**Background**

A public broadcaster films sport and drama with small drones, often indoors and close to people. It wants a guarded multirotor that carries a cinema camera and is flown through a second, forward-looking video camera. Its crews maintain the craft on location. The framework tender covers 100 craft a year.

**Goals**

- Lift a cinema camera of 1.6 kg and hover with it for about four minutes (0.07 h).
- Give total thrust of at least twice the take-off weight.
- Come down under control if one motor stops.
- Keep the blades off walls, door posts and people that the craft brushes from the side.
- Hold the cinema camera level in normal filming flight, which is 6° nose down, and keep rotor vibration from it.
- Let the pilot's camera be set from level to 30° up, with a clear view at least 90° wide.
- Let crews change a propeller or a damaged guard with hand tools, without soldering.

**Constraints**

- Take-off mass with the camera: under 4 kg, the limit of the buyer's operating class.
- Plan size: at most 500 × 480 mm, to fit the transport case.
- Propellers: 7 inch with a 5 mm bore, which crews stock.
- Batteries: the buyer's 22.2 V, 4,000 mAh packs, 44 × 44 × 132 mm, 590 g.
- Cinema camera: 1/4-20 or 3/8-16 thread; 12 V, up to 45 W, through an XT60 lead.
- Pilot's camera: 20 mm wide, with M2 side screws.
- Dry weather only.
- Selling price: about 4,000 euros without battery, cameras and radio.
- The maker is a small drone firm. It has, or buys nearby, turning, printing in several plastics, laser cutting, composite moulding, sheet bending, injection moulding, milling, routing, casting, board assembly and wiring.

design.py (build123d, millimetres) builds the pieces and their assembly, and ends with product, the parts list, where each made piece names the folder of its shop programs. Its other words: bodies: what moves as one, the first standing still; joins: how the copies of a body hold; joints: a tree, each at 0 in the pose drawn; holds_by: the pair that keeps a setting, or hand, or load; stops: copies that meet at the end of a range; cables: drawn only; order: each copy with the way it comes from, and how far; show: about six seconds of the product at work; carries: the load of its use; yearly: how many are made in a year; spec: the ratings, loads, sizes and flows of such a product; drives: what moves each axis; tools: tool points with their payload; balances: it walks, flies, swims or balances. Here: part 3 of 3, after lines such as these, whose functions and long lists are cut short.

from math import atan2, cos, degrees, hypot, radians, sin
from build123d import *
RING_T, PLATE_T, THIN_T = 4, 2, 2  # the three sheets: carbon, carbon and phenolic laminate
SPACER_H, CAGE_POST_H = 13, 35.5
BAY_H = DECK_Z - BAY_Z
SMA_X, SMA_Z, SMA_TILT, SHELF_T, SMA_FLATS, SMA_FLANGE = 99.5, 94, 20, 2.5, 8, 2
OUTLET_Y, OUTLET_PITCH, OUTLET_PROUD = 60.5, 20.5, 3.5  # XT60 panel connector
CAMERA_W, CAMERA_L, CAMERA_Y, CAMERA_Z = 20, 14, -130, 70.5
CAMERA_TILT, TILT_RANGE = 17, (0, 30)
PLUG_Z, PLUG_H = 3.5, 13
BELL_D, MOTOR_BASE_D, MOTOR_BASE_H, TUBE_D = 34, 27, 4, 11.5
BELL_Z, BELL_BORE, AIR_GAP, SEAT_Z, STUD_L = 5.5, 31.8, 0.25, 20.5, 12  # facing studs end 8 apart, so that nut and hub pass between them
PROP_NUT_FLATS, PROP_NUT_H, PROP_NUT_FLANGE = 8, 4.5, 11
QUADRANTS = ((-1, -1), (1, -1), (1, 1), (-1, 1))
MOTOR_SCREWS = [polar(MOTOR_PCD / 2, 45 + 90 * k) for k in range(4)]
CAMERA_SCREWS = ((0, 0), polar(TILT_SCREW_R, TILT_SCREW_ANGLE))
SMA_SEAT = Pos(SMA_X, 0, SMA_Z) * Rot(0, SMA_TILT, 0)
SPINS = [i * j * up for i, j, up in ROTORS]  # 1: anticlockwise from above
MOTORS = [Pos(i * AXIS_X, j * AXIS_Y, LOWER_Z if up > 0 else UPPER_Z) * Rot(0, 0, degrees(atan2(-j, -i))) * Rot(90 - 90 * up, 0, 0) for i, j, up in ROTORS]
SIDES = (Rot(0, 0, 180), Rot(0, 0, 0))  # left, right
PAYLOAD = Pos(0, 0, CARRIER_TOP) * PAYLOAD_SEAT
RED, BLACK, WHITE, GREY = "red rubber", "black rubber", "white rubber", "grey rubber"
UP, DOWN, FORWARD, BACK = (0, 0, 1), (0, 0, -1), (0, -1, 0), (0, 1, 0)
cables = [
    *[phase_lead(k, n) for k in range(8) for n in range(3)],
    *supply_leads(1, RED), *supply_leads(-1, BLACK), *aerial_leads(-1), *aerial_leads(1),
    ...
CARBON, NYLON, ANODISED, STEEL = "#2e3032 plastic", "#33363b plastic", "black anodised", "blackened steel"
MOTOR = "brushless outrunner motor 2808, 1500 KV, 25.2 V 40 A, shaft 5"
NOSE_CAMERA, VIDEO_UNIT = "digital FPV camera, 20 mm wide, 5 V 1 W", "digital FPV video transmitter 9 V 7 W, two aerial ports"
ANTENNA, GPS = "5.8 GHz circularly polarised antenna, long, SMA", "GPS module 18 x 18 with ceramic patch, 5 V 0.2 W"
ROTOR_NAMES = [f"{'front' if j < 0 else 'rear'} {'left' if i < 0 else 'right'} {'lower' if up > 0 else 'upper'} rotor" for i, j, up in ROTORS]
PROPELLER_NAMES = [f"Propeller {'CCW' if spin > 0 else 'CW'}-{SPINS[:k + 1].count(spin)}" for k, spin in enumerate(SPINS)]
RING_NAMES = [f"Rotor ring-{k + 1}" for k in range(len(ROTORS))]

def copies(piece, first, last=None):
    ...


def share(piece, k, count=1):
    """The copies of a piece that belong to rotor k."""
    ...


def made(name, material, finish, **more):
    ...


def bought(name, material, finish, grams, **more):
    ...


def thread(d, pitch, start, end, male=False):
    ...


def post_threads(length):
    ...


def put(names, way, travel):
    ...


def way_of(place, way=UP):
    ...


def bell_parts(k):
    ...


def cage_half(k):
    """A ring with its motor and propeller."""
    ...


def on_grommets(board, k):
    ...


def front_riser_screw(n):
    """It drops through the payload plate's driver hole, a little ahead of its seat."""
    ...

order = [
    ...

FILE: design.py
    *[step for n, hung, stood in ((1, (4, 7), (0, 3)), (2, (5, 6), (1, 2))) for step in (
        {"group": f"guard {n}", "steps": [{"put": [f"Cage guard-{n}"]}, put([c for k in hung for c in share("Cage post", k, 3)], UP, 10),
                                          put([c for k in hung for c in share("Guard screw", k, 3)], DOWN, 15)]},
        put(f"@guard {n}", UP, 30), put([c for k in stood for c in share("Guard screw", k, 3)], UP, 15))],
    *[cage_half(k) for k in range(4, 8)],
    {"group": "lid", "steps": [
        {"put": ["Deck-1"]}, put(copies("Press nut", 1, 6), DOWN, 5), put("Camera outlet-1", DOWN, 10), put(copies("Outlet screw", 1, 2), UP, 10),
        put(copies("Hanger screw", 1, 4), UP, 20), on_grommets("Speed controller-2", 2), put("@board 3", DOWN, 18), put(copies("Stack nut", 5, 8), DOWN, 10),
        put("Capacitor-2", DOWN, 15), {"put": ["Capacitor tie-1"], "in_place": "tied"},
        put(copies("Stay screw", 7, 14), DOWN, 30), put(copies("Ring spacer", 9, 16) + copies("Ring spacer", 21, 24), UP, 28),
        *[{"put": [f"@ring {k + 5}"], "path": [[0, 0, 11], [40 * i, 40 * j, 0]]} for k, (i, j) in enumerate(QUADRANTS)], put(copies("Stay nut", 7, 14), UP, 10)]},
    put("Layer plug-1", UP, 15),  # with the lid held just above
    put("@lid", UP, 85), put(copies("Root screw", 3, 6), UP, 30), put(copies("Deck screw", 1, 6) + copies("Nose screw", 1, 2), UP, 15), put(copies("Ring screw", 13, 24), UP, 15),
    {"group": "mount", "steps": [{"put": ["Carrier-1"]}, put(copies("Press nut", 7, 10), DOWN, 5), put(copies("Lower gel bush", 1, 6), DOWN, 8), put(copies("Damper sleeve", 1, 6), DOWN, 12)]},
    put("@mount", UP, 25), put(copies("Upper gel bush", 1, 6), UP, 25), put(copies("Damper cap", 1, 6), UP, 25), put(copies("Damper screw", 1, 6), UP, 30),
    {"group": "nose riser", "steps": [{"put": ["Nose riser-1"]}, put(copies("Insert", 3, 5), way_of(PAYLOAD), 8), put(copies("Riser sleeve", 1, 2), UP, 32)]},
    {"group": "tail riser", "steps": [{"put": ["Tail riser-1"]}, put(copies("Insert", 1, 2), way_of(PAYLOAD), 8), put(copies("Clamp sleeve", 5, 6), UP, 12)]},
    {"group": "camera plate", "steps": [{"put": ["Payload plate-1"]}, put("@nose riser", DOWN, 10), put("@tail riser", DOWN, 10), put(copies("Payload screw", 1, 5), way_of(PAYLOAD), 12)]},
    put("@camera plate", UP, 30), front_riser_screw(1), front_riser_screw(2), put(copies("Foot screw", 1, 2), UP, 30),
    *[put([f"Antenna plug-{n}", f"Antenna lead-{n}", f"Antenna cap-{n}"], way_of(SIDES[n - 1] * SMA_SEAT), 25) for n in (1, 2)],
    put("Battery-1", DOWN, 55), put("Battery plug-1", BACK, 20),
]


def spin_up(turns, seconds, **more):
    return {"move": {**{name: spin * 360 * turns for name, spin in zip(ROTOR_NAMES, SPINS)}, **more}, "seconds": seconds, "steady": True}


product = {
    "name": "Caged coaxial cinelifter, eight 7 inch rotors",
    "yearly": 100,
    "pieces": {
        **{name: made(name, "carbon laminate", CARBON)[name] for name in ("Rotor ring", "Cage guard", "Deck", "Floor", "Carrier", "Payload plate")},
        **{name: made(name, "phenolic laminate", CARBON)[name] for name in ("Nose cheek", "Damper cap")},
        **made("Cage post", "aluminium 6061-T6", ANODISED, threads=post_threads(CAGE_POST_H)),
        **made("Body post", "aluminium 6061-T6", ANODISED, threads=post_threads(BAY_H)),
        **made("Ring spacer", "aluminium 6061-T6", ANODISED),
        **made("Damper sleeve", "aluminium 6061-T6", ANODISED),
        **made("Clamp sleeve", "aluminium 6061-T6", ANODISED),
        **made("Riser sleeve", "aluminium 6061-T6", ANODISED),
        **{name: made(name, "PA12", NYLON)[name] for name in ("Left wall", "Right wall", "Nose wall", "Tail wall", "Inlet bracket", "GPS bracket", "Video cradle", "Nose riser", "Tail riser", "Leg")},
        **made("Grip pad", "rubber", BLACK),
        **made("Power board", "FR4", "black plastic"),
        "Motor base": bought(MOTOR, "aluminium 7075", ANODISED, 5.5, threads=[thread(3, 0.5, (x, y, 0), (x, y, MOTOR_BASE_H)) for x, y in MOTOR_SCREWS]),
        "Motor stator": bought(MOTOR, "silicon steel", "steel", 14),
        "Motor windings": bought(MOTOR, "copper", "copper", 9),
        "Bearing outer ring": bought(MOTOR, "bearing steel", "steel", 0.7),
        "Bearing inner ring": bought(MOTOR, "bearing steel", "steel", 0.3),
        "Motor shaft": bought(MOTOR, "titanium", "steel", 2.6, threads=[thread(5, 0.8, (0, 0, SEAT_Z + 4), (0, 0, SEAT_Z + STUD_L), True)]),
        "Motor bell": bought(MOTOR, "steel", STEEL, 8),
        "Motor magnets": bought(MOTOR, "neodymium", "nickel", 8),
        "Motor cap": bought(MOTOR, "aluminium 7075", "#c0281e paint", 2.9),
        "Propeller CCW": bought("propeller 7 x 4 x 3, anticlockwise, bore 5", "PC", "clear", 7),
        "Propeller CW": bought("propeller 7 x 4 x 3, clockwise, bore 5", "PC", "clear", 7),
        "Speed controller": bought("4-in-1 brushless speed controller 25.2 V 65 A, holes 30.5", "FR4", "#1c1e22 plastic", 19),
        "Flight controller": bought("flight controller 25.2 V 2 W with gyroscope and barometer, 8 motor outputs, holes 30.5", "FR4", "#1d3d6b plastic", 9),
        "Grommet": bought("silicone stack grommet M3 for a 4 mm hole", "silicone", "#b03028 rubber", 0.15),
        "Capacitor": bought("electrolytic capacitor 2200 uF 35 V, low ESR, 16 x 25", "aluminium", "#20262e plastic", 8),
        "Receiver": bought("diversity radio control receiver 5 V 0.5 W", "FR4", "black plastic", 2),
        "Receiver dipole": bought("868 MHz dipole antenna with moulded rubber boot", "rubber", "black plastic", 3),
        "Video unit": bought(VIDEO_UNIT, "aluminium", "aluminium", 37),
        "Video plug": bought(VIDEO_UNIT, "PVC", "black plastic", 0.3),
        "Camera body": bought(NOSE_CAMERA, "aluminium", "aluminium", 5, threads=[thread(2, 0.4, (i * CAMERA_W / 2, *spot), (i * (CAMERA_W / 2 - 4), *spot)) for i in (-1, 1) for spot in CAMERA_SCREWS]),
        "Camera lens": bought(NOSE_CAMERA, "aluminium and glass", "#15161c plastic", 4),
        "SMA jack": bought("SMA bulkhead jack with pigtail", "brass", "gold", 2.5, threads=[thread(6.35, 0.706, (0, 0, -SHELF_T), (0, 0, 8.5), True)]),
        "SMA nut": bought("SMA panel nut 1/4-36", "brass", "gold", 0.35, threads=[thread(6.35, 0.706, (0, 0, 0), (0, 0, 1.8))]),
        "Antenna plug": bought(ANTENNA, "brass", "gold", 3, threads=[thread(6.35, 0.706, (0, 0, PLUG_Z), (0, 0, PLUG_Z + 5))]),
        "Antenna lead": bought(ANTENNA, "semi-rigid coaxial cable", "black plastic", 8),
        "Antenna cap": bought(ANTENNA, "PC", "clear", 1.4),
        "GPS module": bought(GPS, "FR4", "white plastic", 2),
        "GPS patch": bought(GPS, "ceramic", "#e6cfa0 plastic", 5),
        "Buzzer": bought("magnetic buzzer 12 x 9.5, 5 V 0.15 W", "PBT", "black plastic", 1.6),
        "USB socket": bought("USB-C extension socket", "PVC", "black plastic", 2),
        "Camera outlet": bought("XT60 shrouded panel connector 60 A", "PA6", "#f0c020 plastic", 5, threads=[thread(2.5, 0.45, (0, j * OUTLET_PITCH / 2, 0), (0, j * OUTLET_PITCH / 2, -3)) for j in (-1, 1)]),
        "Layer socket": bought("polarised two-pole board socket, 6.5 mm bullet contacts, 200 A", "PA6", "black plastic", 9),
        "Layer plug": bought("polarised two-pole plug, 6.5 mm bullet contacts, 200 A", "PA6", "black plastic", 10),
        "Battery inlet": bought("QS10 panel plug, 10 mm contacts, 180 A, peak 400 A", "PA6", "black plastic", 32),
        "Battery plug": bought("QS10-S anti-spark socket, 10 mm contacts, 180 A, peak 400 A", "PA6", "black plastic", 30),
        "Battery": bought("lithium polymer pack 6S 22.2 V 4000 mAh 120C", "lithium polymer", "#26282c plastic", 590),
        "Battery strap": bought("hook-and-loop battery strap 16 x 250", "fabric", "black fabric", 4),
        "Spoke tie": bought("cable tie 2.5 x 100, nylon, 80 N", "pa66", "black plastic", 0.15, flexible=True),
        "Capacitor tie": bought("cable tie 2.5 x 100, nylon, 80 N", "pa66", "black plastic", 0.25, flexible=True),
        "Board tie": bought("cable tie 2.5 x 100, nylon, 80 N", "pa66", "black plastic", 0.25, flexible=True),
        "Wall cushion": {"bought": "ORING 6x1.5"},
        "Lower gel bush": bought("silicone gel bush 15 x 3.5 with neck, drawn squeezed to 3", "silicone", "#4a4458 rubber", 0.6),
        "Upper gel bush": bought("silicone gel ring 15 x 3.5, drawn squeezed to 3", "silicone", "#4a4458 rubber", 0.5),
        "Board spacer": bought("aluminium round spacer M3 x 3, plain, outside 6", "aluminium", "aluminium", 0.16),
        # Screws without a lock nut take medium thread locker, but for the risers' four, which come out with the camera
        **{f"{name} screw": {"bought": size, "finish": STEEL} for name, size in (
            ("Ring", "ISO7380 M3x10"), ("Guard", "ISO7380 M3x10"), ("Floor", "ISO10642 M3x10"), ("Nose", "ISO7380 M3x10"), ("Motor", "ISO7380 M3x8"), ("Cradle", "ISO7380 M3x6"),
            ("Stay", "ISO7380 M3x25"), ("Root", "ISO7380 M3x25"), ("Leg", "ISO7380 M3x30"), ("Stack", "ISO10642 M3x30"), ("Hanger", "ISO10642 M3x16"), ("Damper", "ISO4762 M3x16"), ("Camera", "ISO4762 M2x6"),
            ("Inlet", "ISO7380 M3x8"), ("Bracket", "ISO7380 M3x8"), ("Cheek", "ISO7380 M3x6"), ("Outlet", "ISO4762 M2.5x6"), ("Riser", "ISO10642 M3x8"), ("Foot", "ISO7380 M3x10"))},
        "Deck screw": {"bought": "ISO7380 M3x10", "finish": "stainless steel"},
        "Payload screw": {"bought": "ISO10642 M3x8", "finish": "stainless steel"},
        "Camera washer": {"bought": "DIN137 M2", "finish": STEEL},
        "Stay nut": {"bought": "ISO10511 M3", "finish": STEEL},
        "Board nut": {"bought": "ISO10511 M3"},
        "Stack nut": {"bought": "ISO10511 M3"},
        "Propeller nut": bought("low flanged propeller lock nut M5, 8 across flats, 4.5 high", "steel", STEEL, 1.2, threads=[thread(5, 0.8, (0, 0, 0), (0, 0, PROP_NUT_H))]),
        "Press nut": {"bought": "CLINCH M3"},
        "Insert": {"bought": "INSERT M3x4"},
    },
    "bodies": {
        "frame": ["Floor-1"],
        **{name: bell_parts(k) + [PROPELLER_NAMES[k]] + share("Propeller nut", k) for k, name in enumerate(ROTOR_NAMES)},
        "nose camera": ["Camera body-1", "Camera lens-1"] + copies("Camera screw", 1, 4) + copies("Camera washer", 1, 4),
    },
    "joins": [
        *[[f"Press nut-{n}", "Deck-1" if n <= 6 else "Carrier-1", "press"] for n in range(1, 11)],
        *[[f"Clamp sleeve-{n}", host, "press"] for n, host in enumerate(copies("Leg", 1, 4) + 2 * ["Tail riser-1"], 1)],
        *[[bush, "Nose riser-1", "press"] for bush in copies("Riser sleeve", 1, 2)],
        # The knurled inserts are melted in with a hot iron
        *[[f"Insert-{n}", host, "press"] for host, numbers in (
            ("Tail riser-1", (1, 2)), ("Nose riser-1", (3, 4, 5)), ("Video cradle-1", (6, 7, 8, 9)), ("Tail wall-1", (10, 11, 12, 13)), ("Inlet bracket-1", (14, 15))) for n in numbers],
        # These are stuck on with double-sided tape, and peel off again
        *[[pad, "Floor-1", "glue"] for pad in copies("Grip pad", 1, 2)],
        ["Receiver-1", "Floor-1", "glue"], ["GPS module-1", "GPS bracket-1", "glue"], ["Video unit-1", "Video cradle-1", "glue"],
        ["USB socket-1", "Left wall-1", "glue"], ["Buzzer-1", "Right wall-1", "glue"],
        ["Layer socket-1", "Power board-1", "solder"], ["Receiver dipole-1", "Left wall-1", "press"], ["Receiver dipole-2", "Right wall-1", "press"],
        # The plugs hold by their sprung contacts, and are pulled by hand
        ["Battery plug-1", "Battery inlet-1", "press"], ["Layer plug-1", "Layer socket-1", "press"],
        *[[f"Spoke tie-{n}", name, "tie"] for n, name in enumerate(RING_NAMES, 1)],
        *[[tie, other, "tie"] for tie, others in (("Board tie-1", ("Capacitor-1", "Power board-1")), ("Capacitor tie-1", ("Capacitor-2", "Deck-1"))) for other in others],
        # The straps close with hook and loop
        *[[strap, other, "tie"] for strap in copies("Battery strap", 1, 2) for other in ("Battery-1", "Floor-1")],
    ],
    "joints": [
        *[{"name": name, "type": "hinge", "on": "frame", "moves": name, "at": list(motor.position), "axis": UP} for name, motor in zip(ROTOR_NAMES, MOTORS)],
        {"name": "camera tilt", "type": "hinge", "on": "frame", "moves": "nose camera", "at": [0, CAMERA_Y, CAMERA_Z], "axis": [-1, 0, 0],
         "range": [end - CAMERA_TILT for end in TILT_RANGE], "holds_by": ["Camera body-1", "Nose cheek-1"]},  # slacken the four screws, set it, tighten them
    ],
    "stops": [{"joint": "camera tilt", "at": end - CAMERA_TILT, "between": ["Camera screw-2", "Nose cheek-1"]} for end in TILT_RANGE],
    # 1500 rpm/V is 6.4 N mm an ampere: 20 A for good, 40 A at the peak, 23,000 rpm under the propeller
    "drives": [{"joint": name, "by": share("Motor stator", k) + share("Motor magnets", k), "rated": 0.13, "peak": 0.25, "speed": 138000} for k, name in enumerate(ROTOR_NAMES)],
    "tools": [{"on": "Payload plate-1", "at": list((PAYLOAD * Pos(0, -15.8, PLATE_T)).position), "payload_kg": 1.6}],
    "balances": True,
    "carries": [{"on": ["Payload plate-1"], "newtons": 16}],
    "cables": cables,
    "order": order,
    "show": [{"move": {"camera tilt": TILT_RANGE[0] - CAMERA_TILT}, "seconds": 0.6}, spin_up(1, 1.2), spin_up(5, 2, **{"camera tilt": TILT_RANGE[1] - CAMERA_TILT}),
             spin_up(10, 2.2, **{"camera tilt": 0})],
    "spec": {
        "grams": 2270,
        "size": [437, 417, 239], "volts": 22.2, "watts": 1100, "run_hours": 0.07,
    },
}
